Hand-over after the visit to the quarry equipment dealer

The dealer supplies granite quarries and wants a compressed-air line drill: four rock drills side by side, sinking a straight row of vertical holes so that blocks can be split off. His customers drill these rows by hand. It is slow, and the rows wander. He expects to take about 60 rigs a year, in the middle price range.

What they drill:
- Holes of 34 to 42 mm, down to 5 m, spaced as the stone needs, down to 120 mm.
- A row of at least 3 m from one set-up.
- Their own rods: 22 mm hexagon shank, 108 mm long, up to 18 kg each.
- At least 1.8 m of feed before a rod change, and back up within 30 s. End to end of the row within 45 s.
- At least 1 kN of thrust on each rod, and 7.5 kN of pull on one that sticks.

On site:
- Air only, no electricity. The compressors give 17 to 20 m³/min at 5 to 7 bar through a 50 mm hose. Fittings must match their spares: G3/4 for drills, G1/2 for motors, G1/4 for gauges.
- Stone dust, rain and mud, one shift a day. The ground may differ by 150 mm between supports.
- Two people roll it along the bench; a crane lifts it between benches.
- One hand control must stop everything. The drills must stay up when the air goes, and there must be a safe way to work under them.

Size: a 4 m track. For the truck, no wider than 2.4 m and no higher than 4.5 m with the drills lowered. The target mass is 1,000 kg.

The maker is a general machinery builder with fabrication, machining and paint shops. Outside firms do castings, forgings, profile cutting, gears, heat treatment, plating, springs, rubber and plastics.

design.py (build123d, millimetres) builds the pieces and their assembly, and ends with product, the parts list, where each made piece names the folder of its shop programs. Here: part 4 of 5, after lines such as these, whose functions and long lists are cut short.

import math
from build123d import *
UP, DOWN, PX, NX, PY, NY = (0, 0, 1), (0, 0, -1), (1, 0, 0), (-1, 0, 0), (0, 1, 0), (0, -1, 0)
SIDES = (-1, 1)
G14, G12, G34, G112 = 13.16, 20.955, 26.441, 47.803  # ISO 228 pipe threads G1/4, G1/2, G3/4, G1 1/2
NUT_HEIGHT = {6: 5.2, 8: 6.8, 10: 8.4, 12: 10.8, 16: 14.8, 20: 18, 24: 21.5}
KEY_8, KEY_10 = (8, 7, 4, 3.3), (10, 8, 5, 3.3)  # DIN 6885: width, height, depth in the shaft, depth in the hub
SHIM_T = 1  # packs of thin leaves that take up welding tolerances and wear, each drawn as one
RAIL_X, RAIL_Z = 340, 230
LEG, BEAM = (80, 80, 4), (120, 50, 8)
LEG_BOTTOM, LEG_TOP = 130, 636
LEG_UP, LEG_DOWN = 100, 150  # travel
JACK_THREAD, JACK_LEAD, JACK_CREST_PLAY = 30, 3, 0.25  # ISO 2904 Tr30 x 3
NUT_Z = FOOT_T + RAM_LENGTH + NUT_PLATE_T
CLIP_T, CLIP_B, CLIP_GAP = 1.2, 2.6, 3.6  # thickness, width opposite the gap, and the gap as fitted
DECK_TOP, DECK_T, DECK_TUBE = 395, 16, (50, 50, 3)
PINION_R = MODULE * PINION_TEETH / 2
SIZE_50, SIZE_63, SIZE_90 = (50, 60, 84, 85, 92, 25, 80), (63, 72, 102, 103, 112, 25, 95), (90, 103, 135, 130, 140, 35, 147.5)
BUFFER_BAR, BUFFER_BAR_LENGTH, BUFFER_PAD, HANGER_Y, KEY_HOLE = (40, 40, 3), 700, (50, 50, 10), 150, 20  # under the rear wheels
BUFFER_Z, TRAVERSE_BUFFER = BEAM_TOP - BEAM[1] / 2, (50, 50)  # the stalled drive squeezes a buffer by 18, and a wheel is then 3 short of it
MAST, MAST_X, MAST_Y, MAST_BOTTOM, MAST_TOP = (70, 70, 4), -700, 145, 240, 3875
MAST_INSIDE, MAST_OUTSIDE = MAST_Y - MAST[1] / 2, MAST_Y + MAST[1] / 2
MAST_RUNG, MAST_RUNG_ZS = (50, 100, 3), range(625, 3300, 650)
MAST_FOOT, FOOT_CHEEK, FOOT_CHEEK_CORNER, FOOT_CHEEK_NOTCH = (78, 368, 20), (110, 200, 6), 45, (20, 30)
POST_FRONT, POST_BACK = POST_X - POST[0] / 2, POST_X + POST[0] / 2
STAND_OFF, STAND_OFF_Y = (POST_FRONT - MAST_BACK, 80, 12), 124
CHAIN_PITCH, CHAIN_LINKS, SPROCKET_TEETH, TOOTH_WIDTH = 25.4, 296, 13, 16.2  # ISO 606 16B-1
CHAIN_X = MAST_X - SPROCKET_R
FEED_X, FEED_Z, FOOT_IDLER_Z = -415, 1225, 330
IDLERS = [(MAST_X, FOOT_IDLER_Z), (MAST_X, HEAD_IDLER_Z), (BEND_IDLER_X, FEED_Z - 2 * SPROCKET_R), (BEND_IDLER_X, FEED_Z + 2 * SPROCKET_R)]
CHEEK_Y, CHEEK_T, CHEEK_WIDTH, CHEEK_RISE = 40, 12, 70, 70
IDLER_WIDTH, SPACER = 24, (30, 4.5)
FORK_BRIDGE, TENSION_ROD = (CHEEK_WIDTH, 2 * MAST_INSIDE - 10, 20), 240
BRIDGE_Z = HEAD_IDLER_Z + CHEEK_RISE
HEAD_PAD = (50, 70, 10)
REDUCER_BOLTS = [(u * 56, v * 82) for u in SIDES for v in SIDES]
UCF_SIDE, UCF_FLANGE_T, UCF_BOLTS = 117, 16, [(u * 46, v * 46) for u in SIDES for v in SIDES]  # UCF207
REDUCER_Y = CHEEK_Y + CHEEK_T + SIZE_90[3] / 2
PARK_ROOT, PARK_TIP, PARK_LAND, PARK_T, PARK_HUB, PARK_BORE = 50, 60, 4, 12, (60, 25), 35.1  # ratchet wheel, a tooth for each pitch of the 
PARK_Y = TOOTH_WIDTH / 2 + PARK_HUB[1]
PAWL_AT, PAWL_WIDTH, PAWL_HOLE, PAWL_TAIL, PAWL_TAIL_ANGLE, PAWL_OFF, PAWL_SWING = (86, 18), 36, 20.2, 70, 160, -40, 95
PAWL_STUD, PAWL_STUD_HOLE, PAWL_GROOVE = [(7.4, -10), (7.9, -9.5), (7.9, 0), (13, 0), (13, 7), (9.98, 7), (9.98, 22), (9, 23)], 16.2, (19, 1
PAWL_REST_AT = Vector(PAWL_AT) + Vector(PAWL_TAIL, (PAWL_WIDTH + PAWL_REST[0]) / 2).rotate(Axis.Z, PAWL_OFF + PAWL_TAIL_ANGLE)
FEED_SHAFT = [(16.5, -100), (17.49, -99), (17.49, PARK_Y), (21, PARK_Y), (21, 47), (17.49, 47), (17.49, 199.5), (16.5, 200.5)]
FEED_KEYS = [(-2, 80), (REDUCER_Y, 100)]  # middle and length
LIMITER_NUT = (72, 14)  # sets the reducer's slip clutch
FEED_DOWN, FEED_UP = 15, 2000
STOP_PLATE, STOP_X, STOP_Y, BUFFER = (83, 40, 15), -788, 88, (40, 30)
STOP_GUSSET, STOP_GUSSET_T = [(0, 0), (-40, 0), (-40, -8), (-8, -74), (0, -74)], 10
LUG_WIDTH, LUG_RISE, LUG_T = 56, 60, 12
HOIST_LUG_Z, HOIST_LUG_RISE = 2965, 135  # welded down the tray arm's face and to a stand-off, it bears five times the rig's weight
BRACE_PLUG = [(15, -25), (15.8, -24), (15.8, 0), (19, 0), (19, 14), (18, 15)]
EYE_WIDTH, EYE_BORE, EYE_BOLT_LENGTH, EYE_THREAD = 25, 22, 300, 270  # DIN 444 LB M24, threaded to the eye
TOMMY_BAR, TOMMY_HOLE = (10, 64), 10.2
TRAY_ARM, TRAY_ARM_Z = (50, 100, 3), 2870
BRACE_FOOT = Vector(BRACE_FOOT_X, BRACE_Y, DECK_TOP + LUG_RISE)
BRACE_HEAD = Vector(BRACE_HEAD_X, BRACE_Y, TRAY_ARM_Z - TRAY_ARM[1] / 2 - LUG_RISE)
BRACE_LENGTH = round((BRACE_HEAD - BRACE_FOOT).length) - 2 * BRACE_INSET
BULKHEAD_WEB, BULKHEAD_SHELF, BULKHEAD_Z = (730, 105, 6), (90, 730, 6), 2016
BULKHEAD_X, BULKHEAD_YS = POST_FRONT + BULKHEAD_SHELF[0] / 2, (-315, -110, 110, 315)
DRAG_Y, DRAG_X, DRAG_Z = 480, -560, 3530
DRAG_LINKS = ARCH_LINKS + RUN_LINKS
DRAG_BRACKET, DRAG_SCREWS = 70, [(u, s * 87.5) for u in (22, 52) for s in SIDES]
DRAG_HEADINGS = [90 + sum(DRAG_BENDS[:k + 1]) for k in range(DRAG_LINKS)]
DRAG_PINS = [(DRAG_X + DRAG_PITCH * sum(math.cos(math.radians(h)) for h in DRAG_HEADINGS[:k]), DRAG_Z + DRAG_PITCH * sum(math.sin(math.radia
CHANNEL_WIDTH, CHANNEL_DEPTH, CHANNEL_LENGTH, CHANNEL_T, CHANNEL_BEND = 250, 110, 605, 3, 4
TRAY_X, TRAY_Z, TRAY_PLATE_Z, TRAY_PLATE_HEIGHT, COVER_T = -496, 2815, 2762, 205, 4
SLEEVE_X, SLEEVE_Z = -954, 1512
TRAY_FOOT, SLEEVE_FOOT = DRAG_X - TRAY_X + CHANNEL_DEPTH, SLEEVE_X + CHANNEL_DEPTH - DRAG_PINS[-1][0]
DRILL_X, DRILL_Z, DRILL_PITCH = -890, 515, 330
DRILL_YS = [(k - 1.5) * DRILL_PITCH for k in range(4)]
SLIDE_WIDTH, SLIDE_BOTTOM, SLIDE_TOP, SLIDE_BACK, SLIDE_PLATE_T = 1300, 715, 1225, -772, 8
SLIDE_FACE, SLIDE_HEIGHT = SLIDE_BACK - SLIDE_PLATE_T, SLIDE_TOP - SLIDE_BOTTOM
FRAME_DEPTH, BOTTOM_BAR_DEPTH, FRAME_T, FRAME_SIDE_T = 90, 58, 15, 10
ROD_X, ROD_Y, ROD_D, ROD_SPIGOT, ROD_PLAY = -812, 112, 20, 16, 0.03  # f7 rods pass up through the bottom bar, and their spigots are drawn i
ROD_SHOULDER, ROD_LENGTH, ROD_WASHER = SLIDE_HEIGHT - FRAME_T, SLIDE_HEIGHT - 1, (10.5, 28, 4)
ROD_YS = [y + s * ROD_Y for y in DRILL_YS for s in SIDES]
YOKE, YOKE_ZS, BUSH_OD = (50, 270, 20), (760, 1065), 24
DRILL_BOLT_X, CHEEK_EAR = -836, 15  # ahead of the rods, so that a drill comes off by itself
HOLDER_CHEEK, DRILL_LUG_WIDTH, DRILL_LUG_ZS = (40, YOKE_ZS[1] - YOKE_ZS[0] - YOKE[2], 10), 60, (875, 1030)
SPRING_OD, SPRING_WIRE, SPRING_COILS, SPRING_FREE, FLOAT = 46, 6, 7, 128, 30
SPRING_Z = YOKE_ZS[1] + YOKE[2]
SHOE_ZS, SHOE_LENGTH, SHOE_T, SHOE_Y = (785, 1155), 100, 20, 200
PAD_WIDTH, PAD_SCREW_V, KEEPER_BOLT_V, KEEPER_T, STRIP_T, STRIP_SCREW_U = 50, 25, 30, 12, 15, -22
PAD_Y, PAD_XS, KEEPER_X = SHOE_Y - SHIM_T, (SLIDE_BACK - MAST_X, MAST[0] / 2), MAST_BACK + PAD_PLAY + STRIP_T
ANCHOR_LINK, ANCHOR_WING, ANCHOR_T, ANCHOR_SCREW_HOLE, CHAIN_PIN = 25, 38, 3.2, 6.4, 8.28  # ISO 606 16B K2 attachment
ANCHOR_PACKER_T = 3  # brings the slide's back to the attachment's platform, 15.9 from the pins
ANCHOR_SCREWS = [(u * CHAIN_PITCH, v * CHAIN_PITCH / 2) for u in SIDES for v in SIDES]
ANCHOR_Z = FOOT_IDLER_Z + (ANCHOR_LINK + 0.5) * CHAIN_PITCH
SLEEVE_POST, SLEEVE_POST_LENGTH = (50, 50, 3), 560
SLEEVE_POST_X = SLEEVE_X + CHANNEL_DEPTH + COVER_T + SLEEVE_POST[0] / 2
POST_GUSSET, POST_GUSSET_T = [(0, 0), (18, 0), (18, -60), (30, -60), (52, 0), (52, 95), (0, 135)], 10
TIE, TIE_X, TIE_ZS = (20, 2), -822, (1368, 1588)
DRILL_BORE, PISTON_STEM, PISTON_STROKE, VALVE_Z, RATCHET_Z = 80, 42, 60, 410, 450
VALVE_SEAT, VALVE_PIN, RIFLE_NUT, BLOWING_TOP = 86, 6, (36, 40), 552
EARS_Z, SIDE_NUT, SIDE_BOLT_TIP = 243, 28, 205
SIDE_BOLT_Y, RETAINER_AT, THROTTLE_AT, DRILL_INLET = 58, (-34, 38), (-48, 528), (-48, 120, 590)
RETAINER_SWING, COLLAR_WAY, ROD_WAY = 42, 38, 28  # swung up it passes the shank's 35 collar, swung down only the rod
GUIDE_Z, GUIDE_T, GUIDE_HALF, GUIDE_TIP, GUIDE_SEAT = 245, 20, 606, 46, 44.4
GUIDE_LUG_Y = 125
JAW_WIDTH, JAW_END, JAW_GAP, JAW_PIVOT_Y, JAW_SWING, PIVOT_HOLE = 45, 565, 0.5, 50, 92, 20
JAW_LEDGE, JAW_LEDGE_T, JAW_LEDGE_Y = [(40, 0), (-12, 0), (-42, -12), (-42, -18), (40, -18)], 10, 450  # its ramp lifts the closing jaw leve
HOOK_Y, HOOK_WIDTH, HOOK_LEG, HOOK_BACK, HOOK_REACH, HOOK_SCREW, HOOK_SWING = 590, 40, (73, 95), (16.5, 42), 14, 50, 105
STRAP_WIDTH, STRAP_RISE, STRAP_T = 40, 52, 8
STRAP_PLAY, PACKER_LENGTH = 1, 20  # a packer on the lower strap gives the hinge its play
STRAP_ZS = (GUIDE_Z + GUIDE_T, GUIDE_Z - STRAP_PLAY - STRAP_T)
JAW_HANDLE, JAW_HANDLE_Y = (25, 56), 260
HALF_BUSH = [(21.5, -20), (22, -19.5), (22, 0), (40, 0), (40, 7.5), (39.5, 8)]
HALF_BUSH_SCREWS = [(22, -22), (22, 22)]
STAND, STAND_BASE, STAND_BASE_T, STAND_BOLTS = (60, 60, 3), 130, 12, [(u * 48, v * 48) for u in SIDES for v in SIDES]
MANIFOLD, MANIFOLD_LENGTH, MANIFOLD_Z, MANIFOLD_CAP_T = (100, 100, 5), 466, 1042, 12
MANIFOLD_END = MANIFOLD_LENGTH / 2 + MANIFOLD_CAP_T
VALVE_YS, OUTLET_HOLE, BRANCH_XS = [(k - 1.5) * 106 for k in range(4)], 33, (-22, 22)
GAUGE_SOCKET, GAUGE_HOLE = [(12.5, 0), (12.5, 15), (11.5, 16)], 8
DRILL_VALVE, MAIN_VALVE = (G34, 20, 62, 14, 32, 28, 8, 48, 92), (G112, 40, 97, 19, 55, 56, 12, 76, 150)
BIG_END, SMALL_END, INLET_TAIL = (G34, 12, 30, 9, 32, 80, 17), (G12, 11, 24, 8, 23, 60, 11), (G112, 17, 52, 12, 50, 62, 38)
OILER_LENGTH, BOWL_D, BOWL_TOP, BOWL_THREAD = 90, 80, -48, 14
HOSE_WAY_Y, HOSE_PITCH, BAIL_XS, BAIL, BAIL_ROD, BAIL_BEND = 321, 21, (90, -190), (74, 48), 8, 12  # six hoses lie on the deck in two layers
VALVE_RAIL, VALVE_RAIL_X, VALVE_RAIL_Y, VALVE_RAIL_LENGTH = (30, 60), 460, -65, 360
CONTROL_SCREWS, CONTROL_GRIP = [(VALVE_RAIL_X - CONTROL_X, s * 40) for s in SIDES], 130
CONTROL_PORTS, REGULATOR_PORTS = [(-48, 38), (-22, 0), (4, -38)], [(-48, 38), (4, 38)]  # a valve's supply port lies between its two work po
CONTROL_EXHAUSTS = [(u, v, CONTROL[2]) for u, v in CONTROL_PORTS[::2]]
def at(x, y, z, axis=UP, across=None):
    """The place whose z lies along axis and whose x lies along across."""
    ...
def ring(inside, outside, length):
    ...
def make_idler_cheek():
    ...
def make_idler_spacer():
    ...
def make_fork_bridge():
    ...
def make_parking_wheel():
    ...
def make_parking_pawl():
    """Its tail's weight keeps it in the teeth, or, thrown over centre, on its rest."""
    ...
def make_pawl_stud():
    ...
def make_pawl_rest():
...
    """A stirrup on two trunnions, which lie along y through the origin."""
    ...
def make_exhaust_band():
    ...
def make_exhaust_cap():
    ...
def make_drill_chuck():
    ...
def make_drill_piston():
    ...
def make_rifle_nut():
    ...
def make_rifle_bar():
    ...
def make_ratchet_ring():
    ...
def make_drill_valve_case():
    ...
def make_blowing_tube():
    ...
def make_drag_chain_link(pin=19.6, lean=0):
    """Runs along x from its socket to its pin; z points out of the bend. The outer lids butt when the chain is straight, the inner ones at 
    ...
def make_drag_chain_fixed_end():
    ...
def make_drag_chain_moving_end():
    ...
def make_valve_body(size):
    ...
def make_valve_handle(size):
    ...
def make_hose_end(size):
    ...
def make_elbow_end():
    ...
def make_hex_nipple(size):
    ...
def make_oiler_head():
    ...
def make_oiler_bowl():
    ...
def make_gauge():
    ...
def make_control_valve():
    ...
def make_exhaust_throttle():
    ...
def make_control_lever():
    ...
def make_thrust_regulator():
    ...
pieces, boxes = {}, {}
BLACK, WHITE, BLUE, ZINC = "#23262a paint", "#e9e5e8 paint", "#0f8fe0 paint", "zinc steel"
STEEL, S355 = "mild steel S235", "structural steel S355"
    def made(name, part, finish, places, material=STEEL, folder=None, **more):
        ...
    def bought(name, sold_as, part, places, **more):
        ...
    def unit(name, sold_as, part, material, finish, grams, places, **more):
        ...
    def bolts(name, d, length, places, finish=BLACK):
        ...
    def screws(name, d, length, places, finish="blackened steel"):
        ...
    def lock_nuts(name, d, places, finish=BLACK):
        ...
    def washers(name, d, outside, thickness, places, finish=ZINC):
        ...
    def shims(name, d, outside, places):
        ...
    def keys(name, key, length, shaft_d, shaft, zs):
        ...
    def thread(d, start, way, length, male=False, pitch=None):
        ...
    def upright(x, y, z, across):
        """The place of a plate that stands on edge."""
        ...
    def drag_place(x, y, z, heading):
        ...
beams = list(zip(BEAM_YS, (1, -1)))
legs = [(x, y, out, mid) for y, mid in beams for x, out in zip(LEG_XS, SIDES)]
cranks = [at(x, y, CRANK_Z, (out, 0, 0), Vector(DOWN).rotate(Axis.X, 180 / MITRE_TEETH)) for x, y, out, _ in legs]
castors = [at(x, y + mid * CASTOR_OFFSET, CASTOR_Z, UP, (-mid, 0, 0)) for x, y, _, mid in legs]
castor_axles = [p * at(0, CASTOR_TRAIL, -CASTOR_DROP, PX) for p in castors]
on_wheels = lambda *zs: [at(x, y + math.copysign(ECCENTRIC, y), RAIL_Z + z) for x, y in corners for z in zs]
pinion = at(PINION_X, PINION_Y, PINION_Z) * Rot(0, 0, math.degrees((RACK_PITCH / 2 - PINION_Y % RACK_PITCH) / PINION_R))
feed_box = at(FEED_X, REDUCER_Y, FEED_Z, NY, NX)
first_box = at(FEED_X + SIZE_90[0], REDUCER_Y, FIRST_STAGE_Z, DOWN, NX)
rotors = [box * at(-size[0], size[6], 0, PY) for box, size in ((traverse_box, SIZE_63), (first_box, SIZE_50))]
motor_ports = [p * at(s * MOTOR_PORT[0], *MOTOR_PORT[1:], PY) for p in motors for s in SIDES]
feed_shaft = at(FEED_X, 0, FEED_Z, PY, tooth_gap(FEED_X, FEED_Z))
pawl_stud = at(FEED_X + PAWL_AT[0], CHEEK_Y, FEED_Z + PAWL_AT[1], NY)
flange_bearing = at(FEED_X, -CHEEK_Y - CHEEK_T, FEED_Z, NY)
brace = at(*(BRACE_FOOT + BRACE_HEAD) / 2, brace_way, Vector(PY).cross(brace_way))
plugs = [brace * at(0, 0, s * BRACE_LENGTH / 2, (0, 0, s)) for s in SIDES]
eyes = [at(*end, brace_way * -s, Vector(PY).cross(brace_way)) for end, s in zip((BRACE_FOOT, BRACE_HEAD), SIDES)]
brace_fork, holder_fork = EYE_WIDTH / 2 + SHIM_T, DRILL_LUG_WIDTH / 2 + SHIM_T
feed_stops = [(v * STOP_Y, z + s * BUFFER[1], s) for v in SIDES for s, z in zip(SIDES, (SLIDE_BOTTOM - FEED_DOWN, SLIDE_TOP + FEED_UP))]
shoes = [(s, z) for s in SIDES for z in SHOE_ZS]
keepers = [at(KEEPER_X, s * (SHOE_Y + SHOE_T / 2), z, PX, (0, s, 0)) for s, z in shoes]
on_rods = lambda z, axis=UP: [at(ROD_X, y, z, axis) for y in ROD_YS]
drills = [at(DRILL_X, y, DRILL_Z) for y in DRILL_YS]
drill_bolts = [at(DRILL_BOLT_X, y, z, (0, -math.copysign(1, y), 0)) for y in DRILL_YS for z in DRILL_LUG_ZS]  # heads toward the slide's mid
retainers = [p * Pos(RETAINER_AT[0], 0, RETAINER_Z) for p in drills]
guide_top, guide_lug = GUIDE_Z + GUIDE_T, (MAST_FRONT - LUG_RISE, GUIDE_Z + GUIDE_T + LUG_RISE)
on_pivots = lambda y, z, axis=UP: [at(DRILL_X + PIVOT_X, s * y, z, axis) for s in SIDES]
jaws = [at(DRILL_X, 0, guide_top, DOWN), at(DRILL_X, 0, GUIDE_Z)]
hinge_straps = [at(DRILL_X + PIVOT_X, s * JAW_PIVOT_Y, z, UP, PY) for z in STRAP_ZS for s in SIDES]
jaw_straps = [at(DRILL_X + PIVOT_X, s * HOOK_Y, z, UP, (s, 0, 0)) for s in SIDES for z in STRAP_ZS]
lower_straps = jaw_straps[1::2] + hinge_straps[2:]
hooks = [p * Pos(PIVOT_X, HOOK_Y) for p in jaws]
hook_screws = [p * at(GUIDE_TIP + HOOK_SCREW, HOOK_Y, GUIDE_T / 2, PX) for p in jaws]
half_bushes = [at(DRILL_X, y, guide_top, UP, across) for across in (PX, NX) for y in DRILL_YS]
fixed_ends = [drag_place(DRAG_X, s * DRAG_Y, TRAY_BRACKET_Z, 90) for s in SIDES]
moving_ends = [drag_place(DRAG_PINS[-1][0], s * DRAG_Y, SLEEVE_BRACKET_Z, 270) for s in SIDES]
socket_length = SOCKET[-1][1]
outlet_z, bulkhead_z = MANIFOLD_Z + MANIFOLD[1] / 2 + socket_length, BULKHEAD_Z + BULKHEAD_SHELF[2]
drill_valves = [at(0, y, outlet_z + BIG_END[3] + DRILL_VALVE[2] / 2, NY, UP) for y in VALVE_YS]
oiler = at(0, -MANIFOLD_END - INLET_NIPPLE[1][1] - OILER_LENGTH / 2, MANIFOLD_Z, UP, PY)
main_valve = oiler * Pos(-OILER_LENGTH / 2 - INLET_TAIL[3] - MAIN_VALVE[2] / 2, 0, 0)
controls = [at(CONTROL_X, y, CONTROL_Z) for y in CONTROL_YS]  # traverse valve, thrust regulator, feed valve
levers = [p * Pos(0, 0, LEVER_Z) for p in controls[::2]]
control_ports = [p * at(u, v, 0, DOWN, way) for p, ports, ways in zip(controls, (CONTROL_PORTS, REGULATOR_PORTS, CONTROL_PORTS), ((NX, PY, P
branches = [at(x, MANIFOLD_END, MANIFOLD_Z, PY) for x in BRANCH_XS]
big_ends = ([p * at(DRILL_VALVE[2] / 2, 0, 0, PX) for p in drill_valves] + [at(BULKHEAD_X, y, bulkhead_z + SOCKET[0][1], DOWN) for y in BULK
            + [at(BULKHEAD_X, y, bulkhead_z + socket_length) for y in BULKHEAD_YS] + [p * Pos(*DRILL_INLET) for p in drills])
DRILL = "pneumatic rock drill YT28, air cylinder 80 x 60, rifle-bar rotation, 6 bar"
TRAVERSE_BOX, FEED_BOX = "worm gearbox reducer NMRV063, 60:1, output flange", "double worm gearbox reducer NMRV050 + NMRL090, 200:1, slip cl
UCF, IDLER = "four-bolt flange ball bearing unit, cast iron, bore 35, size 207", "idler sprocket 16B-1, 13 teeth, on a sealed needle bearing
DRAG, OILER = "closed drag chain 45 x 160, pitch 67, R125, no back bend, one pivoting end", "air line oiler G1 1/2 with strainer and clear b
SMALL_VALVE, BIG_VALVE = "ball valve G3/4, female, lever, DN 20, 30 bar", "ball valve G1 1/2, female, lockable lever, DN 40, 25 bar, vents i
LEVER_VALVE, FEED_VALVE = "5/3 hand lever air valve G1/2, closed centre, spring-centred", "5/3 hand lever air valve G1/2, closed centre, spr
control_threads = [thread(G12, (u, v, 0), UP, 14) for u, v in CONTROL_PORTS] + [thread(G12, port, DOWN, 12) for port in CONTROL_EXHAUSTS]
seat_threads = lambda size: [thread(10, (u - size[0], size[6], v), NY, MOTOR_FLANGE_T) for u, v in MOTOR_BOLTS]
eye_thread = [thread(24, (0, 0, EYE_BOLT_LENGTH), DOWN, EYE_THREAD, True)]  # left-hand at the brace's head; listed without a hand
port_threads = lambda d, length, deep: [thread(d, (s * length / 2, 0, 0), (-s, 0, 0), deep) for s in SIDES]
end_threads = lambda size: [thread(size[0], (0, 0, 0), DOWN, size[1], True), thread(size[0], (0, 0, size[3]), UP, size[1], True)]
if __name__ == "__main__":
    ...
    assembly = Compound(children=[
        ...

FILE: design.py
        *made("Stop gusset", make_stop_gusset(), WHITE, [upright(MAST_X - MAST_RUNG[0] / 2, y + STOP_GUSSET_T / 2, min(z, z + s * STOP_PLATE[2]), PX) for y, z, s in feed_stops]),  # Stop gusset
        *unit("Feed buffer", "polyurethane buffer 40 x 30, 90 Shore A, with steel stud M8", make_buffer(BUFFER, 8, STOP_PLATE[2]), "TPU", "black rubber", 65, [at(STOP_X, y, z, (0, 0, -s)) for y, z, s in feed_stops], threads=[thread(8, (0, 0, 0), DOWN, STOP_PLATE[2], True)]),  # Feed buffer
        *made("Idler cheek", make_idler_cheek(), WHITE, [at(x, s * CHEEK_Y, z, (0, s, 0), (s * end, 0, 0)) for (x, z), end in zip(IDLERS, SIDES) for s in SIDES]),  # Idler cheek
        *made("Fork bridge", make_fork_bridge(), WHITE, [at(MAST_X, 0, z) for z in (MAST_BOTTOM, BRIDGE_Z)]),  # Fork bridge
        *bolts("Fork bolt", 20, 40, [at(MAST_X, 0, MAST_BOTTOM - MAST_FOOT[2], DOWN)], WHITE),  # Fork bolt
        *bought("Tension rod", f"ROD M20x{TENSION_ROD}", make_stud(20, TENSION_ROD), [at(MAST_X, 0, BRIDGE_Z + TENSION_ROD)]),  # Tension rod
        *bought("Tension nut", "ISO4032 M20", make_nut(20), [at(MAST_X, 0, BRIDGE_Z + FORK_BRIDGE[2])] + [at(MAST_X, 0, MAST_TOP + MAST[1] + HEAD_PAD[2] + k * NUT_HEIGHT[20]) for k in range(2)]),  # Tension nut
        *unit("Idler sprocket", IDLER, make_idler_sprocket(), "steel C45", "steel", 850, [at(x, 0, z, NY, tooth_gap(x, z)) for x, z in IDLERS]),  # Idler sprocket
        *unit("Idler bearing", IDLER, make_idler_bearing(), "bearing steel 100Cr6", "bright steel", 100, [at(x, 0, z, NY) for x, z in IDLERS]),  # Idler bearing
        *made("Idler spacer", make_idler_spacer(), ZINC, [at(x, s * IDLER_WIDTH / 2, z, (0, s, 0)) for x, z in IDLERS for s in SIDES]),  # Idler spacer
        *unit("Idler bolt", "hexagon bolt with plain shank ISO 4014 M20 x 130, class 10.9", make_hex_bolt(20, 130), "bolt steel 23MnB4", WHITE, 375, [at(x, -CHEEK_Y - CHEEK_T, z, NY, UP) for x, z in IDLERS], threads=[thread(20, (0, 0, -130), UP, 52, True)]),  # Idler bolt
        *lock_nuts("Idler nut", 20, [at(x, CHEEK_Y + CHEEK_T, z, PY, UP) for x, z in IDLERS], WHITE),  # Idler nut
        *unit("Feed chain", f"roller chain 16B-1, simplex, {CHAIN_LINKS} pitches", make_feed_chain(), "steel", "#4a3530 steel", 20200, [at(0, 0, 0, NY)]),  # Feed chain
        *unit("Drive sprocket", "sprocket 16B-1, 13 teeth, bore 35, keyway 10", make_drive_sprocket(), "steel C45", "steel", 1600, [feed_shaft * at(0, 0, 0, DOWN)], threads=[thread(8, (-39, 0, 24), PX, 21)]),  # Drive sprocket
        *bought("Sprocket set screw", "ISO4026 M8x20", make_stud(8, 20), [feed_shaft * at(-FEED_SHAFT[1][0] - 20, 0, -24, NX)]),  # Sprocket set screw
        *made("Feed shaft", make_feed_shaft(), "blackened steel", [feed_shaft], "steel C45"),  # Feed shaft
        *made("Parking wheel", make_parking_wheel(), "blackened steel", [feed_shaft * at(0, 0, PARK_Y, DOWN)], S355),  # Parking wheel
        *made("Pawl stud", make_pawl_stud(), WHITE, [pawl_stud]),  # Pawl stud
        *made("Pawl rest", make_pawl_rest(), WHITE, [at(FEED_X + PAWL_REST_AT.X, CHEEK_Y - PAWL_STUD[0][1], FEED_Z + PAWL_REST_AT.Y, NY)]),  # Pawl rest
        *made("Parking pawl", make_parking_pawl(), ZINC, [pawl_stud * Pos(0, 0, PAWL_STUD[4][1]) * Rot(0, 0, PAWL_OFF)], S355),  # Parking pawl
        *unit("Pawl circlip", "shaft circlip DIN 471 20 x 1.2, groove 19 x 1.3", make_pawl_circlip(), "spring steel", "blackened spring steel", 1.308, [pawl_stud * Pos(0, 0, sum(PAWL_GROOVE[1:]) - CLIP_T)]),  # Pawl circlip
        *keys("Sprocket key", KEY_10, FEED_KEYS[0][1], SIZE_90[5], feed_shaft, FEED_KEYS[0][:1]),  # Sprocket key
        *keys("Reducer key", KEY_10, FEED_KEYS[1][1], SIZE_90[5], feed_shaft, FEED_KEYS[1][:1]),  # Reducer key
        *washers("Feed shaft washer", 16, 50, 3, [feed_end := feed_shaft * Pos(0, 0, REDUCER_Y + SIZE_90[4] / 2 + LIMITER_NUT[1])]),  # Feed shaft washer
        *bolts("Feed shaft bolt", 16, 25, [feed_end * Pos(0, 0, 3)], ZINC),  # Feed shaft bolt
        *unit("Flange bearing housing", UCF, make_flange_bearing_housing(), "cast iron", BLACK, 1284, [flange_bearing]),  # Flange bearing housing
        *unit("Flange bearing ring", UCF, make_flange_bearing_ring(), "bearing steel 100Cr6", "bright steel", 216, [flange_bearing], threads=[thread(8, (23, 0, 39), NX, 5.5)]),  # Flange bearing ring
        *bought("Bearing set screw", "ISO4026 M8x6", make_stud(8, 6), [flange_bearing * at(FEED_SHAFT[1][0] + 6, 0, 39, PX)]),  # Bearing set screw
        *bolts("Bearing bolt", 12, 30, [flange_bearing * Pos(u, v, UCF_FLANGE_T) for u, v in UCF_BOLTS], ZINC),  # Bearing bolt
        *unit("Feed housing", FEED_BOX, make_feed_housing(), "aluminium", WHITE, 6500, [feed_box]),  # Feed housing
        *unit("Feed worm cap", FEED_BOX, make_worm_cap(SIZE_90), "rubber NBR", "black rubber", 25, [feed_box]),  # Feed worm cap
        *unit("Feed worm", FEED_BOX, make_worm(SIZE_90, SIZE_50[4]), "steel", "steel", 2200, [feed_box]),  # Feed worm
        *unit("Feed worm wheel", FEED_BOX, make_worm_wheel(SIZE_90, KEY_10, limiter=True), "bronze", "bronze", 5300, [feed_shaft * Pos(0, 0, REDUCER_Y)]),  # Feed worm wheel
        *unit("First stage housing", FEED_BOX, make_first_stage_housing(), "aluminium", "aluminium", 2200, [first_box], threads=seat_threads(SIZE_50)),  # First stage housing
        *unit("First stage worm cap", FEED_BOX, make_worm_cap(SIZE_50), "rubber NBR", "black rubber", 10, [first_box]),  # First stage worm cap
        *unit("First stage worm", FEED_BOX, make_worm(SIZE_50), "steel", "steel", 450, [first_box]),  # First stage worm
        *unit("First stage wheel", FEED_BOX, make_worm_wheel(SIZE_50, KEY_8), "bronze", "bronze", 1100, [first_box]),  # First stage wheel
        *screws("Reducer screw", 10, 140, [feed_box * at(u, v, -SIZE_90[3] / 2, DOWN) for u, v in REDUCER_BOLTS]),  # Reducer screw
        *made("Tray arm", make_tray_arm(), WHITE, [at(POST_FRONT + TRAY_ARM[0] / 2, DRAG_Y - CHANNEL_WIDTH / 2, TRAY_ARM_Z, NY)]),  # Tray arm
        *made("Hose tray", channel := make_hose_channel(), WHITE, [at(TRAY_X, s * DRAG_Y, TRAY_Z, UP, PY) for s in SIDES], folder="hose_channel"),  # Hose tray
        *made("Tray plate", make_tray_plate(), WHITE, [upright(TRAY_X - CHANNEL_DEPTH, s * DRAG_Y, TRAY_PLATE_Z, NY) for s in SIDES]),  # Tray plate
        *made("Bulkhead web", make_bulkhead_web(), WHITE, [upright(POST_FRONT, 0, BULKHEAD_Z + BULKHEAD_SHELF[2] + BULKHEAD_WEB[1] / 2, PY)]),  # Bulkhead web
        *made("Bulkhead shelf", make_bulkhead_shelf(), WHITE, [at(BULKHEAD_X, 0, BULKHEAD_Z)]),  # Bulkhead shelf
        *made("Bulkhead socket", make_hose_socket(), WHITE, [at(BULKHEAD_X, y, bulkhead_z) for y in BULKHEAD_YS], folder="hose_socket"),  # Bulkhead socket
        *made("Lifting lug", lug := make_lug(), WHITE, [upright(MAST_X, MAST_INSIDE, MAST_TOP + MAST[1] + LUG_RISE, PY)], folder="lug"),  # Lifting lug
        *made("Hoist lug", make_hoist_lug(), WHITE, [upright(POST_FRONT, STAND_OFF[2] - STAND_OFF_Y + LUG_WIDTH / 2, HOIST_LUG_Z, NY)]),  # Hoist lug
        *made("Brace head lug", lug, WHITE, [at(*BRACE_HEAD + (0, s * brace_fork, 0), (0, s, 0), (s, 0, 0)) for s in SIDES], folder="lug"),  # Brace head lug
        *made("Brace foot lug", lug, BLACK, [upright(*BRACE_FOOT + (0, s * brace_fork, 0), (-s, 0, 0)) for s in SIDES], folder="lug"),  # Brace foot lug
        *made("Brace tube", make_brace_tube(), BLACK, [brace * Pos(0, 0, -BRACE_LENGTH / 2)]),  # Brace tube
        *made("Brace plug", make_brace_plug(), BLACK, plugs[:1]),  # Brace plug
        *made("Brace plug left", make_brace_plug_left(), BLACK, plugs[1:]),  # Brace plug left
        *made("Tommy bar", make_tommy_bar(), BLACK, [brace * at(-TOMMY_BAR[1] / 2, 0, 0, PX)]),  # Tommy bar
        *unit("Brace eye bolt", "swing bolt DIN 444 LB M24 x 300, 8.8", make_eye_bolt(), "steel", ZINC, 1200, eyes[:1], threads=eye_thread),  # Brace eye bolt
        *unit("Brace eye bolt left", "swing bolt DIN 444 LB M24 x 300, 8.8, left-hand thread", make_eye_bolt(), "steel", ZINC, 1200, eyes[1:], threads=eye_thread),  # Brace eye bolt left
        *bought("Brace lock nut", "ISO4032 M24", make_nut(24), [plugs[0] * Pos(0, 0, BRACE_PLUG[-1][1])], finish=BLACK),  # Brace lock nut
        *unit("Brace lock nut left", "hexagon nut M24, left-hand thread", make_nut(24), "steel", BLACK, 110, [plugs[1] * Pos(0, 0, BRACE_PLUG[-1][1])], threads=[thread(24, (0, 0, 0), UP, NUT_HEIGHT[24])]),  # Brace lock nut left
        *unit("Brace eye bush", "wrapped steel bush 20 x 22 x 25", ring(20.1, EYE_BORE, EYE_WIDTH), "steel", "steel", 12, [p * at(0, -EYE_WIDTH / 2, 0, PY) for p in eyes]),  # Brace eye bush
        *shims("Brace shim", 20, 28, [p * at(0, s * EYE_WIDTH / 2, 0, (0, s, 0)) for p in eyes for s in SIDES]),  # Brace shim
        *bolts("Brace bolt", 20, 80, [at(*end - (0, brace_fork + LUG_T, 0), NY) for end in (BRACE_FOOT, BRACE_HEAD)]),  # Brace bolt
        *lock_nuts("Brace nut", 20, [at(*end + (0, brace_fork + LUG_T, 0), PY) for end in (BRACE_FOOT, BRACE_HEAD)]),  # Brace nut

        *made("Mast lug", lug, WHITE, [at(guide_lug[0], s * (GUIDE_LUG_Y + SHIM_T), guide_lug[1], (0, s, 0), (0, 0, -s)) for s in SIDES], folder="lug"),  # Mast lug
        *made("Guide lug", lug, WHITE, [upright(guide_lug[0], s * GUIDE_LUG_Y, guide_lug[1], (s, 0, 0)) for s in SIDES], folder="lug"),  # Guide lug
        *shims("Guide shim", 20, 28, [at(guide_lug[0], s * GUIDE_LUG_Y, guide_lug[1], (0, s, 0)) for s in SIDES]),  # Guide shim
        *bolts("Guide bolt", 20, 55, [at(guide_lug[0], s * (GUIDE_LUG_Y + SHIM_T + LUG_T), guide_lug[1], (0, s, 0)) for s in SIDES], WHITE),  # Guide bolt
        *lock_nuts("Guide nut", 20, [at(guide_lug[0], s * (GUIDE_LUG_Y - LUG_T), guide_lug[1], (0, -s, 0)) for s in SIDES], WHITE),  # Guide nut
        *made("Guide bar", make_guide_bar(), WHITE, [at(DRILL_X, 0, GUIDE_Z)]),  # Guide bar
        *made("Jaw ledge", make_jaw_ledge(), WHITE, [upright(DRILL_X, s * JAW_LEDGE_Y + JAW_LEDGE_T / 2, GUIDE_Z, PX) for s in SIDES]),  # Jaw ledge
        *made("Hinge strap", strap := make_jaw_strap(), WHITE, hinge_straps, folder="jaw_strap"),  # Hinge strap
        *bolts("Hinge bolt", 16, 60, on_pivots(JAW_PIVOT_Y, guide_top + STRAP_T), WHITE),  # Hinge bolt
        *lock_nuts("Hinge nut", 16, on_pivots(JAW_PIVOT_Y, STRAP_ZS[1], DOWN), WHITE),  # Hinge nut
        *made("Guide jaw", make_guide_jaw(), WHITE, jaws),  # Guide jaw
        *made("Jaw strap", strap, WHITE, jaw_straps),  # Jaw strap
        *made("Strap packer", make_strap_packer(), WHITE, [p * Pos(0, PACKER_LENGTH / 2 - STRAP_RISE, STRAP_T) for p in lower_straps]),  # Strap packer
        *made("Pivot sleeve", make_pivot_sleeve(), ZINC, [p * Pos(0, 0, STRAP_T) for p in lower_straps]),  # Pivot sleeve
        *made("Jaw handle", make_jaw_handle(), WHITE, [p * at(-JAW_GAP - JAW_WIDTH, JAW_HANDLE_Y, GUIDE_T / 2, NX) for p in jaws]),  # Jaw handle
        *bolts("Jaw bolt", 16, 60, on_pivots(HOOK_Y, guide_top + STRAP_T), WHITE),  # Jaw bolt
        *lock_nuts("Jaw nut", 16, on_pivots(HOOK_Y, STRAP_ZS[1], DOWN), WHITE),  # Jaw nut
        *made("Jaw hook", make_jaw_hook(), WHITE, hooks),  # Jaw hook
        *bolts("Hook screw", 10, HOOK_SCREW, hook_screws, WHITE),  # Hook screw
        *bought("Hook lock nut", "ISO4032 M10", make_nut(10), [p * at(HOOK_LEG[1], 0, GUIDE_T / 2, PX) for p in hooks], finish=WHITE),  # Hook lock nut
        *made("Half bush", make_half_bush(), WHITE, half_bushes, "alloy steel 42CrMo4"),  # Half bush
        *screws("Bush screw", 6, 20, [p * Pos(u, v, HALF_BUSH[-1][1]) for p in half_bushes for u, v in HALF_BUSH_SCREWS], ZINC),  # Bush screw

        *made("Slide plate", make_slide_plate(), BLACK, [upright(SLIDE_FACE, 0, SLIDE_BOTTOM + SLIDE_HEIGHT / 2, PY)]),  # Slide plate
        *made("Slide top bar", make_slide_top_bar(), BLACK, [at(SLIDE_FACE, 0, SLIDE_TOP - FRAME_T)]),  # Slide top bar
        *made("Slide bottom bar", make_slide_bottom_bar(), BLACK, [at(SLIDE_FACE, 0, SLIDE_BOTTOM)]),  # Slide bottom bar
        *made("Slide side", make_slide_side(), BLACK, [upright(SLIDE_FACE - FRAME_DEPTH / 2, s * SLIDE_WIDTH / 2, SLIDE_BOTTOM + SLIDE_HEIGHT / 2, (s, 0, 0)) for s in SIDES]),  # Slide side
        *made("Shoe plate", make_shoe_plate(), BLACK, [at(MAST_X, s * SHOE_Y, z, (0, s, 0)) for s, z in shoes]),  # Shoe plate
        *made("Pad shim", make_pad_shim(), "stainless steel", [at(MAST_X, s * SHOE_Y, z, (0, -s, 0)) for s, z in shoes], "stainless steel 304"),  # Pad shim
        *made("Slide pad", make_slide_pad(), "black plastic", [at(MAST_X, s * PAD_Y, z, (0, -s, 0)) for s, z in shoes], "acetal (POM)"),  # Slide pad
        *screws("Pad screw", 6, 35, [at(MAST_X, s * (SHOE_Y + SHOE_T), z + v * PAD_SCREW_V, (0, s, 0)) for s, z in shoes for v in SIDES]),  # Pad screw
        *made("Keeper shim", make_keeper_shim(), "stainless steel", [p * Pos(0, 0, -SHIM_T) for p in keepers], "stainless steel 304"),  # Keeper shim
        *made("Keeper", make_keeper(), BLACK, keepers),  # Keeper
        *made("Keeper strip", make_keeper_strip(), "black plastic", [p * Pos(0, 0, -STRIP_T) for p in keepers], "acetal (POM)"),  # Keeper strip
        *screws("Strip screw", 6, 25, [p * Pos(STRIP_SCREW_U, v * PAD_SCREW_V, KEEPER_T) for p in keepers for v in SIDES]),  # Strip screw
        *bolts("Keeper bolt", 10, 30, [p * Pos(0, v * KEEPER_BOLT_V, KEEPER_T) for p in keepers for v in SIDES]),  # Keeper bolt
        *unit("Chain anchor", "roller chain connecting link 16B-1 with K2 attachments on both sides", make_chain_anchor(), "steel", "blackened steel", 150, [at(CHAIN_X, 0, ANCHOR_Z)]),  # Chain anchor
        *made("Anchor packer", make_anchor_packer(), BLACK, [upright(SLIDE_BACK, 0, ANCHOR_Z, PY)]),  # Anchor packer
        *screws("Anchor screw", 6, 25, [at(SLIDE_BACK + ANCHOR_PACKER_T + ANCHOR_T, u, ANCHOR_Z + v, PX) for u, v in ANCHOR_SCREWS]),  # Anchor screw
        *lock_nuts("Anchor nut", 6, [at(SLIDE_FACE, u, ANCHOR_Z + v, NX) for u, v in ANCHOR_SCREWS]),  # Anchor nut
        *made("Sleeve post", make_sleeve_post(), BLACK, [at(SLEEVE_POST_X, s * DRAG_Y, SLIDE_TOP) for s in SIDES]),  # Sleeve post
        *made("Post gusset", make_post_gusset(), BLACK, [upright(SLEEVE_POST_X + SLEEVE_POST[0] / 2, s * DRAG_Y + POST_GUSSET_T / 2, SLIDE_TOP, PX) for s in SIDES]),  # Post gusset
        *made("Tie tube", make_tie_tube(), BLACK, [at(TIE_X, DRAG_Y - SLEEVE_POST[1] / 2, z, NY) for z in TIE_ZS]),  # Tie tube
        *made("Sleeve plate", make_sleeve_plate(), BLACK, [upright(SLEEVE_X + CHANNEL_DEPTH, s * DRAG_Y, SLEEVE_Z, PY) for s in SIDES]),  # Sleeve plate
        *made("Hose sleeve", channel, BLACK, [at(SLEEVE_X, s * DRAG_Y, SLEEVE_Z, UP, NY) for s in SIDES], folder="hose_channel"),  # Hose sleeve
        *made("Holder rod", make_holder_rod(), "chrome", on_rods(SLIDE_BOTTOM), "hardened shaft steel"),  # Holder rod
        *bought("Rod washer", "hardened heavy washer DIN 6340 M10, 28 x 4", ring(*ROD_WASHER), on_rods(SLIDE_TOP), material="steel C45", finish=BLACK),  # Rod washer
        *bolts("Rod bolt", 10, 30, on_rods(SLIDE_TOP + ROD_WASHER[2])),  # Rod bolt
        *unit("Holder buffer", "hollow rubber spring 45 x 21 x 30", ring(ROD_D + 1, 45, YOKE_ZS[0] - SLIDE_BOTTOM - FRAME_T), "rubber", "black rubber", 45, on_rods(SLIDE_BOTTOM + FRAME_T)),  # Holder buffer
        *made("Holder spring", make_holder_spring(), "bright steel", on_rods(SPRING_Z), "spring steel"),  # Holder spring
        *made("Stop tube", make_stop_tube(), BLACK, on_rods(SPRING_Z)),  # Stop tube
        *made("Holder yoke", make_holder_yoke(), BLACK, [at(ROD_X, y, z) for y in DRILL_YS for z in YOKE_ZS]),  # Holder yoke
        *made("Holder cheek", make_holder_cheek(), BLACK, [upright(ROD_X, y + v, YOKE_ZS[0] + YOKE[2], PX) for y in DRILL_YS for v in (-holder_fork, holder_fork + HOLDER_CHEEK[2])]),  # Holder cheek
        *unit("Holder bush", "solid bronze bush ISO 4379 20 x 24 x 20, with grease hole and groove", make_holder_bush(), "bronze", "bronze", 23, [at(ROD_X, y, z) for y in ROD_YS for z in YOKE_ZS]),  # Holder bush
        *unit("Grease nipple", "grease nipple M6, DIN 71412 A, straight", make_grease_nipple(), ZINC, ZINC, 3.1, [at(ROD_X - YOKE[0] / 2, y, z + YOKE[2] / 2, NX) for y in ROD_YS for z in YOKE_ZS], threads=[thread(6, (0, 0, 0), DOWN, 5.5, True)]),  # Grease nipple
        *shims("Drill shim", 12, 18, [at(DRILL_BOLT_X, y + s * DRILL_LUG_WIDTH / 2, z, (0, s, 0)) for y in DRILL_YS for z in DRILL_LUG_ZS for s in SIDES]),  # Drill shim
        *bolts("Drill bolt", 12, 100, [p * Pos(0, 0, holder_fork + HOLDER_CHEEK[2]) for p in drill_bolts], ZINC),  # Drill bolt
        *lock_nuts("Drill nut", 12, [p * at(0, 0, -holder_fork - HOLDER_CHEEK[2], DOWN) for p in drill_bolts], ZINC),  # Drill nut
        *unit("Drill cylinder", DRILL, make_drill_cylinder(), "steel", BLUE, 6500, drills),  # Drill cylinder
        *unit("Drill fronthead", DRILL, make_drill_fronthead(), "steel", BLUE, 5600, drills),  # Drill fronthead
        *unit("Drill backhead", DRILL, make_drill_backhead(), "steel", BLUE, 4800, drills, threads=[thread(G34, DRILL_INLET, DOWN, 14)]),  # Drill backhead
        *unit("Drill side bolt", DRILL, make_drill_side_bolt(), "steel", BLUE, 560, side_bolts := [p * Pos(0, s * SIDE_BOLT_Y) for p in drills for s in SIDES], threads=[thread(16, (0, 0, SIDE_BOLT_TIP), UP, 50, True)]),  # Drill side bolt
        *unit("Side bolt nut", DRILL, make_side_bolt_nut(), "steel", BLUE, 65, side_bolts, threads=[thread(16, (0, 0, EARS_Z), DOWN, SIDE_NUT)]),  # Side bolt nut
        *unit("Retainer bolt", DRILL, make_retainer_bolt(), "steel", BLUE, 400, [p * at(RETAINER_AT[0], s * RETAINER_AT[1], 0, UP, (s, 0, 0)) for p in drills for s in SIDES]),  # Retainer bolt
        *unit("Drill retainer", DRILL, make_drill_retainer(), "steel", BLUE, 500, retainers),  # Drill retainer
        *unit("Exhaust band", DRILL, make_exhaust_band(), "steel", ZINC, 25, drills),  # Exhaust band
        *unit("Exhaust cap", DRILL, make_exhaust_cap(), "PA6", "#dfe060 plastic", 250, drills),  # Exhaust cap
        *unit("Drill valve case", DRILL, make_drill_valve_case(), "steel", "steel", 1100, drills),  # Drill valve case
        *unit("Ratchet ring", DRILL, make_ratchet_ring(), "steel", "steel", 500, drills),  # Ratchet ring
        *unit("Valve pin", DRILL, make_valve_pin(), "steel", "ground steel", 17, drills),  # Valve pin
        *unit("Rifle bar", DRILL, make_rifle_bar(), "steel", "steel", 900, drills),  # Rifle bar
        *unit("Blowing tube", DRILL, make_blowing_tube(), "steel", "steel", 110, drills),  # Blowing tube
        *unit("Drill piston", DRILL, make_drill_piston(), "steel", "ground steel", 2400, drills, threads=[thread(RIFLE_NUT[0], (0, 0, VALVE_Z - PISTON_STROKE), DOWN, RIFLE_NUT[1], pitch=2)]),  # Drill piston
        *unit("Rifle nut", DRILL, make_rifle_nut(), "bronze", "bronze", 190, drills, threads=[thread(RIFLE_NUT[0], (0, 0, VALVE_Z - PISTON_STROKE), DOWN, RIFLE_NUT[1], True, 2)]),  # Rifle nut
        *unit("Drill chuck", DRILL, make_drill_chuck(), "steel", "steel", 2100, drills),  # Drill chuck

        *unit("Drag chain fixed end", DRAG, make_drag_chain_fixed_end(), "PA6-GF30", "#38383a plastic", 2700, fixed_ends, threads=[thread(6, (-u, v, -TRAY_FOOT), UP, 15) for u, v in DRAG_SCREWS]),  # Drag chain fixed end
        *unit("Drag chain link", DRAG, make_drag_chain_link(), "PA6-GF30", "#38383a plastic", 240, [drag_place(x, s * DRAG_Y, z, h) for s in SIDES for (x, z), h in zip(DRAG_PINS, DRAG_HEADINGS)]),  # Drag chain link
        *unit("Drag chain moving end", DRAG, make_drag_chain_moving_end(), "PA6-GF30", "#38383a plastic", 800, moving_ends, threads=[thread(6, (u, v, -SLEEVE_FOOT), UP, 15) for u, v in DRAG_SCREWS]),  # Drag chain moving end
        *screws("Tray screw", 6, 16, [p * at(-u, v, -TRAY_FOOT - COVER_T, DOWN) for p in fixed_ends for u, v in DRAG_SCREWS], ZINC),  # Tray screw
        *screws("Sleeve screw", 6, 16, [p * at(u, v, -SLEEVE_FOOT - COVER_T, DOWN) for p in moving_ends for u, v in DRAG_SCREWS]),  # Sleeve screw

        *made("Stand base", make_stand_base(), BLACK, [at(0, 0, DECK_TOP)]),  # Stand base
        *bolts("Stand bolt", 12, 25, [at(u, v, DECK_TOP + STAND_BASE_T) for u, v in STAND_BOLTS]),  # Stand bolt
        *made("Stand post", make_stand_post(), BLACK, [at(0, 0, DECK_TOP + STAND_BASE_T)]),  # Stand post
        *made("Manifold", make_manifold(), BLACK, [at(0, MANIFOLD_LENGTH / 2, MANIFOLD_Z, NY)]),  # Manifold
        *made("Inlet cap", make_inlet_cap(), BLACK, [at(0, -MANIFOLD_LENGTH / 2, MANIFOLD_Z, NY)]),  # Inlet cap
        *made("Branch cap", make_branch_cap(), BLACK, [at(0, MANIFOLD_LENGTH / 2, MANIFOLD_Z, PY)]),  # Branch cap
        *made("Outlet socket", make_hose_socket(), BLACK, [at(0, y, outlet_z - socket_length) for y in VALVE_YS], folder="hose_socket"),  # Outlet socket
        *made("Inlet nipple", make_inlet_nipple(), BLACK, [at(0, -MANIFOLD_END, MANIFOLD_Z, NY)]),  # Inlet nipple
        *unit("Oiler head", OILER, make_oiler_head(), "aluminium", "aluminium", 1200, [oiler], threads=port_threads(G112, OILER_LENGTH, 22) + [thread(BOWL_D, (0, 0, BOWL_TOP), DOWN, BOWL_THREAD, pitch=2)]),  # Oiler head
        *unit("Oiler bowl", OILER, make_oiler_bowl(), "PA6", "clear", 180, [oiler], threads=[thread(BOWL_D, (0, 0, BOWL_TOP), DOWN, BOWL_THREAD, True, 2)]),  # Oiler bowl
        *unit("Main nipple", "hexagon nipple G1 1/2", make_hex_nipple(INLET_TAIL), "steel", ZINC, 280, [oiler * at(-OILER_LENGTH / 2, 0, 0, NX)], threads=end_threads(INLET_TAIL)),  # Main nipple

        *unit("Main valve body", BIG_VALVE, make_valve_body(MAIN_VALVE), "brass", "brass", 930, [main_valve], threads=port_threads(G112, *MAIN_VALVE[2:4])),  # Main valve body
        *unit("Main valve handle", BIG_VALVE, make_valve_handle(MAIN_VALVE), "steel", "#1b2a66 plastic", 320, [main_valve]),  # Main valve handle
        *unit("Inlet tail", "hose tail G1 1/2 for 50 mm air hose", make_hose_end(INLET_TAIL), "brass", "brass", 480, [main_valve * at(-MAIN_VALVE[2] / 2, 0, 0, NX)], threads=end_threads(INLET_TAIL)[:1]),  # Inlet tail
        *unit("Outlet nipple", "hexagon nipple G3/4", make_hex_nipple(BIG_END), "steel", ZINC, 90, [at(0, y, outlet_z) for y in VALVE_YS], threads=end_threads(BIG_END)),  # Outlet nipple
        *unit("Drill valve body", SMALL_VALVE, make_valve_body(DRILL_VALVE), "brass", "brass", 260, drill_valves, threads=port_threads(G34, *DRILL_VALVE[2:4])),  # Drill valve body
        *unit("Drill valve handle", SMALL_VALVE, make_valve_handle(DRILL_VALVE), "steel", "#1b2a66 plastic", 70, drill_valves),  # Drill valve handle
        *unit("Drill hose end", "crimped hose end with swivel nut and G3/4 male adapter, hose 19 mm", make_hose_end(BIG_END), "steel", ZINC, 220, big_ends, threads=end_threads(BIG_END)[:1]),  # Drill hose end
        *unit("Motor hose end", "crimped hose end with swivel nut and G1/2 male adapter, hose 13 mm", make_hose_end(SMALL_END), "steel", ZINC, 110, motor_ports + branches, threads=end_threads(SMALL_END)[:1]),  # Motor hose end
        *unit("Valve hose end", "crimped 90 degree hose end with swivel nut and G1/2 male adapter, hose 13 mm", make_elbow_end(), "steel", ZINC, 150, control_ports, threads=end_threads(SMALL_END)[:1]),  # Valve hose end
        *made("Hose bail", make_hose_bail(), BLACK, [at(x, HOSE_WAY_Y, DECK_TOP, UP, PY) for x in BAIL_XS]),  # Hose bail
        *made("Gauge socket", make_gauge_socket(), BLACK, [gauge_port := at(MANIFOLD[0] / 2, 0, MANIFOLD_Z, PX)]),  # Gauge socket
        *unit("Pressure gauge", "glycerine-filled pressure gauge 63 mm, 1 MPa, rear stud G1/4", make_gauge(), "brass", BLACK, 130, [gauge_port * Pos(0, 0, GAUGE_SOCKET[-1][1])], threads=[thread(G14, (0, 0, 0), DOWN, 11, True)]),  # Pressure gauge
        *made("Valve rail", make_valve_rail(), BLACK, [at(VALVE_RAIL_X, VALVE_RAIL_Y, DECK_TOP + VALVE_RAIL[1] / 2, PY)]),  # Valve rail
        *unit("Control valve", LEVER_VALVE, control_valve := make_control_valve(), "aluminium", "#1a56a8 paint", 3200, controls[:1], threads=control_threads),  # Control valve
        *unit("Feed valve", FEED_VALVE, control_valve, "aluminium", "#1a56a8 paint", 3200, controls[2:], threads=control_threads),  # Feed valve
        *unit("Exhaust throttle", "exhaust throttle valve G1/2 with silencer and lock nut", make_exhaust_throttle(), "brass", "brass", 75, [p * at(*port) for p in controls[::2] for port in CONTROL_EXHAUSTS], threads=[thread(G12, (0, 0, 0), DOWN, 10, True)]),  # Exhaust throttle
        *unit("Control lever", LEVER_VALVE, make_control_lever(), "steel", "#1a56a8 plastic", 250, levers[:1]),  # Control lever
        *unit("Feed lever", FEED_VALVE, make_control_lever(), "steel", "#1a56a8 plastic", 250, levers[1:]),  # Feed lever
        *unit("Thrust regulator", "low-pressure air regulator G1/2 with gauge and return flow, 0.1 to 1 bar", make_thrust_regulator(), "aluminium", "#1a56a8 paint", 3000, controls[1:2], threads=[thread(G12, (u, v, 0), UP, 14) for u, v in REGULATOR_PORTS]),  # Thrust regulator
        *screws("Control screw", 8, 140, [p * Pos(u, v, CONTROL_GRIP) for p in controls for u, v in CONTROL_SCREWS]),  # Control screw
    ])

    def every(*names):
        """All copies of these pieces; a copy's own name stands for itself."""
        return [copy for name in names for copy in ([c for c in boxes if c.rpartition("-")[0] == name] or [name])]

    def share(k, of, *names):
        """The copies that belong to the k-th of several like sets."""
        return [copy for name in names for all_ in [every(name)] for copy in all_[(k - 1) * len(all_) // of:k * len(all_) // of]]

    def joined(kind, first, *others):
        meet = lambda a, b: all(a0 < b1 + 0.2 and b0 < a1 + 0.2 for a0, a1, b0, b1 in zip(a.min, a.max, b.min, b.max))
        return [[a, b, kind] for a in every(first) for b in every(*others) if meet(boxes[a], boxes[b])]

    # ------------------------------------------------------------ bodies and joins
    FOUR, TWO, LINKS = (1, 2, 3, 4), (1, 2), range(1, DRAG_LINKS + 1)
    drill_case = ["Drill cylinder", "Drill fronthead", "Drill backhead", "Drill side bolt", "Side bolt nut", "Retainer bolt", "Exhaust cap", "Exhaust band", "Drill valve case", "Ratchet ring", "Valve pin", "Rifle bar", "Blowing tube"]
    link = lambda side, k: f"{('near', 'far')[side - 1]} chain link {k}"
    between = lambda first, last: every(*list(pieces)[list(pieces).index(first):list(pieces).index(last) + 1])
    moving = {
        "pinion": every("Pinion shaft", "Pinion", "Pinion key", "Pinion set screw", "Pinion circlip", "Pinion bearing inner ring", "Bearing circlip", "Pinion shaft washer", "Pinion shaft bolt", "Traverse worm wheel"),
        "traverse rotor": every("Traverse rotor", "Traverse worm"),
        "feed shaft": every("Feed shaft", "Parking wheel", "Drive sprocket", "Sprocket set screw", "Sprocket key", "Reducer key", "Feed shaft washer", "Feed shaft bolt", "Flange bearing ring", "Bearing set screw", "Feed worm wheel"),
        "parking pawl": every("Parking pawl"),
        "lever 1": every("Control lever"),
        "lever 2": every("Feed lever"),
        "feed worm": every("Feed worm", "First stage wheel"),
        "feed rotor": every("Feed rotor", "First stage worm"),
        "slide": between("Slide plate", "Holder spring") + every("Drag chain moving end", "Sleeve screw"),
    }
    for k in FOUR:
        moving |= {
            f"foot {k}": share(k, 4, "Leg ram", "Foot disc", "Nut plate", "Jack nut", "Nut screw"),
            f"jack screw {k}": share(k, 4, "Jack screw", "Jack washer", "Jack end bolt", "Thrust shaft washer") + share(k, 8, "Mitre gear", "Gear pin"),
            f"crank {k}": [f"Crank shaft-{k}"] + share(k + 4, 8, "Mitre gear", "Gear pin") + between("Crank arm", "Crank bolt") * (k == 1),
            f"thrust cage {k}": [f"Thrust balls-{k}"],
            f"castor {k}": [f"Castor fork-{k}"],
            f"castor wheel {k}": [f"Castor wheel-{k}"],
            f"wheel {k}": share(k, 4, "V wheel", "Wheel bearing outer ring", "Wheel seal", "Wheel cap"),
            f"idler {k}": [f"Idler sprocket-{k}"],
            f"drill {k}": share(k, 4, "Holder yoke", "Holder cheek", "Holder bush", "Grease nipple", "Stop tube", "Drill shim", "Drill bolt", "Drill nut", *drill_case) + [f"Drill hose end-{12 + k}"],
            f"piston {k}": share(k, 4, "Drill piston", "Rifle nut"),
            f"chuck {k}": [f"Drill chuck-{k}"],
            f"retainer {k}": [f"Drill retainer-{k}"],
            f"drill valve {k}": [f"Drill valve handle-{k}"],
        }
    for k in TWO:
        moving |= {f"jaw {k}": share(k, 2, "Guide jaw", "Jaw strap", "Jaw handle", "Jaw bolt", "Jaw nut") + share(k + 2, 4, "Half bush", "Bush screw") + share(k, 4, "Strap packer", "Pivot sleeve"),
                   f"hook {k}": [f"Jaw hook-{k}"], f"hook screw {k}": share(k, 2, "Hook screw", "Hook lock nut")}
        moving |= {link(k, n): [copy] for n, copy in zip(LINKS, share(k, 2, "Drag chain link"))}
    moving["main valve"] = every("Main valve handle")
    rest = lambda first, last: [copy for copy in between(first, last) if not any(copy in body for body in moving.values())]
    bodies = {"base": rest("Rail", "Castor bolt"), "carriage": rest("Deck", "Control screw")} | moving

    welds = [  # MAG fillets
        ("Rail", "Track rung", "Track end plate", "Rack"), ("Cross beam", "Beam flange", "Beam gusset", "Rail locator", "Rail seat", "Anchor ring", "Anchor lug", "Clamp boss"), ("Beam flange", "Beam gusset"),
        ("Leg tube", "Leg flange", "Thrust plate", "Bracket cheek", "Bracket strap"), ("Bracket cheek", "Bracket strap", "Bracket sleeve", "Castor neck"), ("Castor neck", "Bracket strap", "Castor disc"),
        ("Jack cap", "Cap lid"), ("Leg ram", "Foot disc", "Nut plate"), ("Crank arm", "Crank grip", "Crank hub"), ("Buffer hanger", "Deck side tube", "Hanger pad"), ("Buffer bar", "Buffer pad"),
        ("Deck", "Wheel boss", "Deck cross tube", "Deck side tube", "Pinion guard", "Brace foot lug", "Valve rail", "Hose bail"), ("Wheel boss", "Deck cross tube", "Deck side tube"), ("Mast arm", "Round plate", "Arm cap", "Arm disc"),
        ("Mast tube", "Mast rung", "Mast head", "Mast foot", "Foot cheek", "Stand off", "Mast lug"), ("Mast head", "Head pad", "Lifting lug"), ("Mast rung", "Stop plate", "Stop gusset"), ("Stop plate", "Stop gusset"), ("Idler cheek", "Fork bridge"),
        ("Stand off", "Back post", "Bulkhead web", "Tray arm", "Hoist lug"), ("Back post", "Post tie", "Post cap", "Mast disc"), ("Post tie", "Bearing plate", "Reducer plate"), ("Post cap", "Bearing plate", "Reducer plate"),
        ("Reducer plate", "Pawl stud", "Pawl rest"), ("Tray arm", "Hose tray", "Brace head lug", "Hoist lug"), ("Hose tray", "Tray plate"), ("Bulkhead shelf", "Bulkhead web", "Bulkhead socket"), ("Brace tube", "Brace plug", "Brace plug left", "Tommy bar"),
        ("Guide bar", "Guide lug", "Hinge strap", "Jaw ledge"), ("Guide jaw", "Jaw strap", "Jaw handle"), ("Strap packer", "Guide bar", "Guide jaw", "Hinge strap", "Jaw strap"),
        ("Slide plate", "Slide top bar", "Slide bottom bar", "Slide side", "Shoe plate", "Post gusset", "Anchor packer"), ("Slide side", "Slide top bar", "Slide bottom bar"),
        ("Sleeve post", "Slide top bar", "Post gusset", "Tie tube", "Sleeve plate"), ("Hose sleeve", "Sleeve plate"), ("Holder yoke", "Holder cheek", "Stop tube"),
        ("Stand post", "Stand base", "Manifold"), ("Manifold", "Inlet cap", "Branch cap", "Outlet socket", "Gauge socket"), ("Inlet cap", "Inlet nipple")]
    # Seals, bushes, dowels, exhaust caps and spring pins are sold oversize and are drawn as fitted
    presses = [("V wheel", "Wheel bearing outer ring", "Wheel seal", "Wheel cap"), ("Pinion bearing inner ring", "Pinion shaft"), ("Holder bush", "Holder yoke"), ("Exhaust cap", "Drill cylinder"), ("Gear pin", "Jack screw", "Crank shaft"),
               ("Arm disc", "Centre pin", "Disc dowel"), ("Brace eye bush", "Brace eye bolt", "Brace eye bolt left")]
    snaps = [("Pinion circlip", "Pinion shaft"), ("Bearing circlip", "Pinion shaft"), ("Pawl circlip", "Pawl stud")]
    # Every screw without a lock nut is set with threadlocker, and every pipe thread with anaerobic sealant; neither is listed as a join
    joins = [join for kind, sets in (("weld", welds), ("press", presses), ("snap", snaps)) for names in sets for join in joined(kind, *names)]

    # ------------------------------------------------------------ joints
    def joint(name, kind, on, place, span=None, moves=None, **more):
        return dict(name=name, type=kind, on=on, moves=moves or name, at=list(place.position), axis=list(place.z_axis.direction), **({"range": span} if span else {}), **more)

    # Idler spacers are sawn to suit their weldments. Clamp screws take 35 N m, hook screws 10 N m, idler bolts 150 N m.
    # The traverse ends where a rubber buffer meets a cross beam
    traverse = [y + mid * ((BEAM[0] + BUFFER_BAR_LENGTH) / 2 + BUFFER_PAD[2] + TRAVERSE_BUFFER[1]) for y, mid in beams]
    joints = [
        joint("traverse", "slide", "base", at(0, 0, RAIL_Z, PY), traverse, "carriage"),
        joint("feed", "slide", "carriage", at(CHAIN_X, 0, ANCHOR_Z), [-FEED_DOWN, FEED_UP], "slide"),
        joint("pinion", "hinge", "carriage", pinion), joint("traverse rotor", "hinge", "carriage", rotors[0]),
        joint("feed shaft", "hinge", "carriage", feed_shaft), joint("feed worm", "hinge", "carriage", first_box), joint("feed rotor", "hinge", "carriage", rotors[1]),
        joint("parking pawl", "hinge", "carriage", pawl_stud * at(0, 0, PARK_T, DOWN), [0, PAWL_SWING], holds_by="hand"),
        joint("main valve", "hinge", "carriage", main_valve * at(0, 0, 0, DOWN), [0, 90], holds_by=["Main valve body-1", "Main valve handle-1"])]
    couples = [
        {"follows": "pinion", "drive": "traverse", "ratio": -math.degrees(1 / PINION_R), "between": ["Pinion-1", "Rack-1"]},
        {"follows": "traverse rotor", "drive": "pinion", "ratio": 60, "between": ["Traverse worm-1", "Traverse worm wheel-1"], "unit": True},
        {"follows": "feed shaft", "drive": "feed", "ratio": 360 / (SPROCKET_TEETH * CHAIN_PITCH), "between": ["Drive sprocket-1", "Chain anchor-1"], "belt": "Feed chain-1"},
        {"follows": "feed worm", "drive": "feed shaft", "ratio": 40, "between": ["Feed worm-1", "Feed worm wheel-1"], "unit": True},
        {"follows": "feed rotor", "drive": "feed worm", "ratio": 5, "between": ["First stage worm-1", "First stage wheel-1"], "unit": True}]
    stops = [{"joint": "feed", "at": -FEED_DOWN, "between": ["Slide bottom bar-1", "Feed buffer-1"]}, {"joint": "feed", "at": FEED_UP, "between": ["Slide top bar-1", "Feed buffer-2"]},
             {"joint": "traverse", "at": traverse[0], "between": ["Traverse buffer-1", "Cross beam-1"]}, {"joint": "traverse", "at": traverse[1], "between": ["Traverse buffer-2", "Cross beam-2"]},
             {"joint": "parking pawl", "at": 0, "between": ["Parking pawl-1", "Pawl rest-1"]}, {"joint": "parking pawl", "at": PAWL_SWING, "between": ["Parking pawl-1", "Parking wheel-1"]}]
    # Neither drive has a brake. The 40:1 worm holds the slide at rest, and the parking pawl, past the slip clutch, is dropped in before anyone works under it.
    # The feed's rating is its pull. Downward the regulator's 1 bar stalls the motor at 2.7 kN, which with the slide's 2.5 kN puts 5.2 kN on the rods;
    # the front feet lift at 7.5 kN in mid track and 6.7 kN at its end. For drilling, the beams are wedged to the rock through their anchor rings.
    drives = [{"joint": "traverse", "by": ["Traverse motor-1", "Traverse rotor-1"], "rated": 2000, "peak": 3000, "speed": 75, "brake": False},
              {"joint": "feed", "by": ["Feed motor-1", "Feed rotor-1"], "rated": 8000, "peak": 10000, "speed": 80, "brake": False}]
    for k, (x, y, _, _) in zip(FOUR, legs):
        joints += [
            joint(f"leg {k}", "slide", "base", at(x, y, NUT_Z, DOWN), [-LEG_UP, LEG_DOWN], f"foot {k}"),
            joint(f"jack screw {k}", "hinge", "base", at(x, y, LEG_TOP)), joint(f"thrust cage {k}", "hinge", "base", at(x, y, LEG_TOP)),
            joint(f"crank {k}", "hinge", "base", cranks[k - 1], holds_by=share(k, 4, "Jack nut", "Jack screw")),  # a lead angle of 1.9 degrees locks itself down to a friction of 0.033
            joint(f"castor {k}", "hinge", "base", castors[k - 1], holds_by=share(k, 4, "Castor plate", "Castor fork")),  # locked along the track, clear of the carriage, while the rig stands on its jacks
            joint(f"castor wheel {k}", "hinge", f"castor {k}", castor_axles[k - 1]),
            joint(f"wheel {k}", "hinge", "carriage", on_wheels(0)[k - 1]), joint(f"idler {k}", "hinge", "carriage", at(IDLERS[k - 1][0], 0, IDLERS[k - 1][1], PY)),
            joint(f"float {k}", "slide", "slide", at(ROD_X, DRILL_YS[k - 1], SPRING_Z), [0, FLOAT], f"drill {k}"),
            joint(f"percussion {k}", "slide", f"drill {k}", drills[k - 1], [0, PISTON_STROKE], f"piston {k}"),
            joint(f"rotation {k}", "hinge", f"drill {k}", drills[k - 1], None, f"chuck {k}"),
            joint(f"retainer {k}", "hinge", f"drill {k}", retainers[k - 1] * at(0, 0, 0, PY), [0, RETAINER_SWING], holds_by=share(k, 4, "Drill fronthead", "Drill retainer")),
            joint(f"drill valve {k}", "hinge", "carriage", drill_valves[k - 1] * at(0, 0, 0, DOWN), [0, 90], holds_by=share(k, 4, "Drill valve body", "Drill valve handle"))]
        couples += [
            {"follows": f"jack screw {k}", "drive": f"crank {k}", "ratio": 1, "between": [f"Mitre gear-{k}", f"Mitre gear-{k + 4}"]},
            {"follows": f"leg {k}", "drive": f"jack screw {k}", "ratio": JACK_LEAD / 360, "between": share(k, 4, "Jack nut", "Jack screw")},
            {"follows": f"wheel {k}", "drive": "traverse", "between": [f"V wheel-{k}", f"Rail-{2 - k % 2}"], "friction": True},  # idle; the carriage's weight presses it on
            {"follows": f"idler {k}", "drive": "feed shaft", "between": [f"Idler sprocket-{k}", "Drive sprocket-1"], "belt": "Feed chain-1", "crossed": k > 2}]
        drives += [{"joint": f"percussion {k}", "by": share(k, 4, "Drill cylinder", "Drill piston"), "rated": 1800, "peak": 2500, "speed": 7500},
                   {"joint": f"rotation {k}", "by": share(k, 4, "Drill fronthead", "Drill chuck"), "rated": 18, "peak": 23, "speed": 1680}]  # no motor: the piston's rifle bar turns the chuck in steps
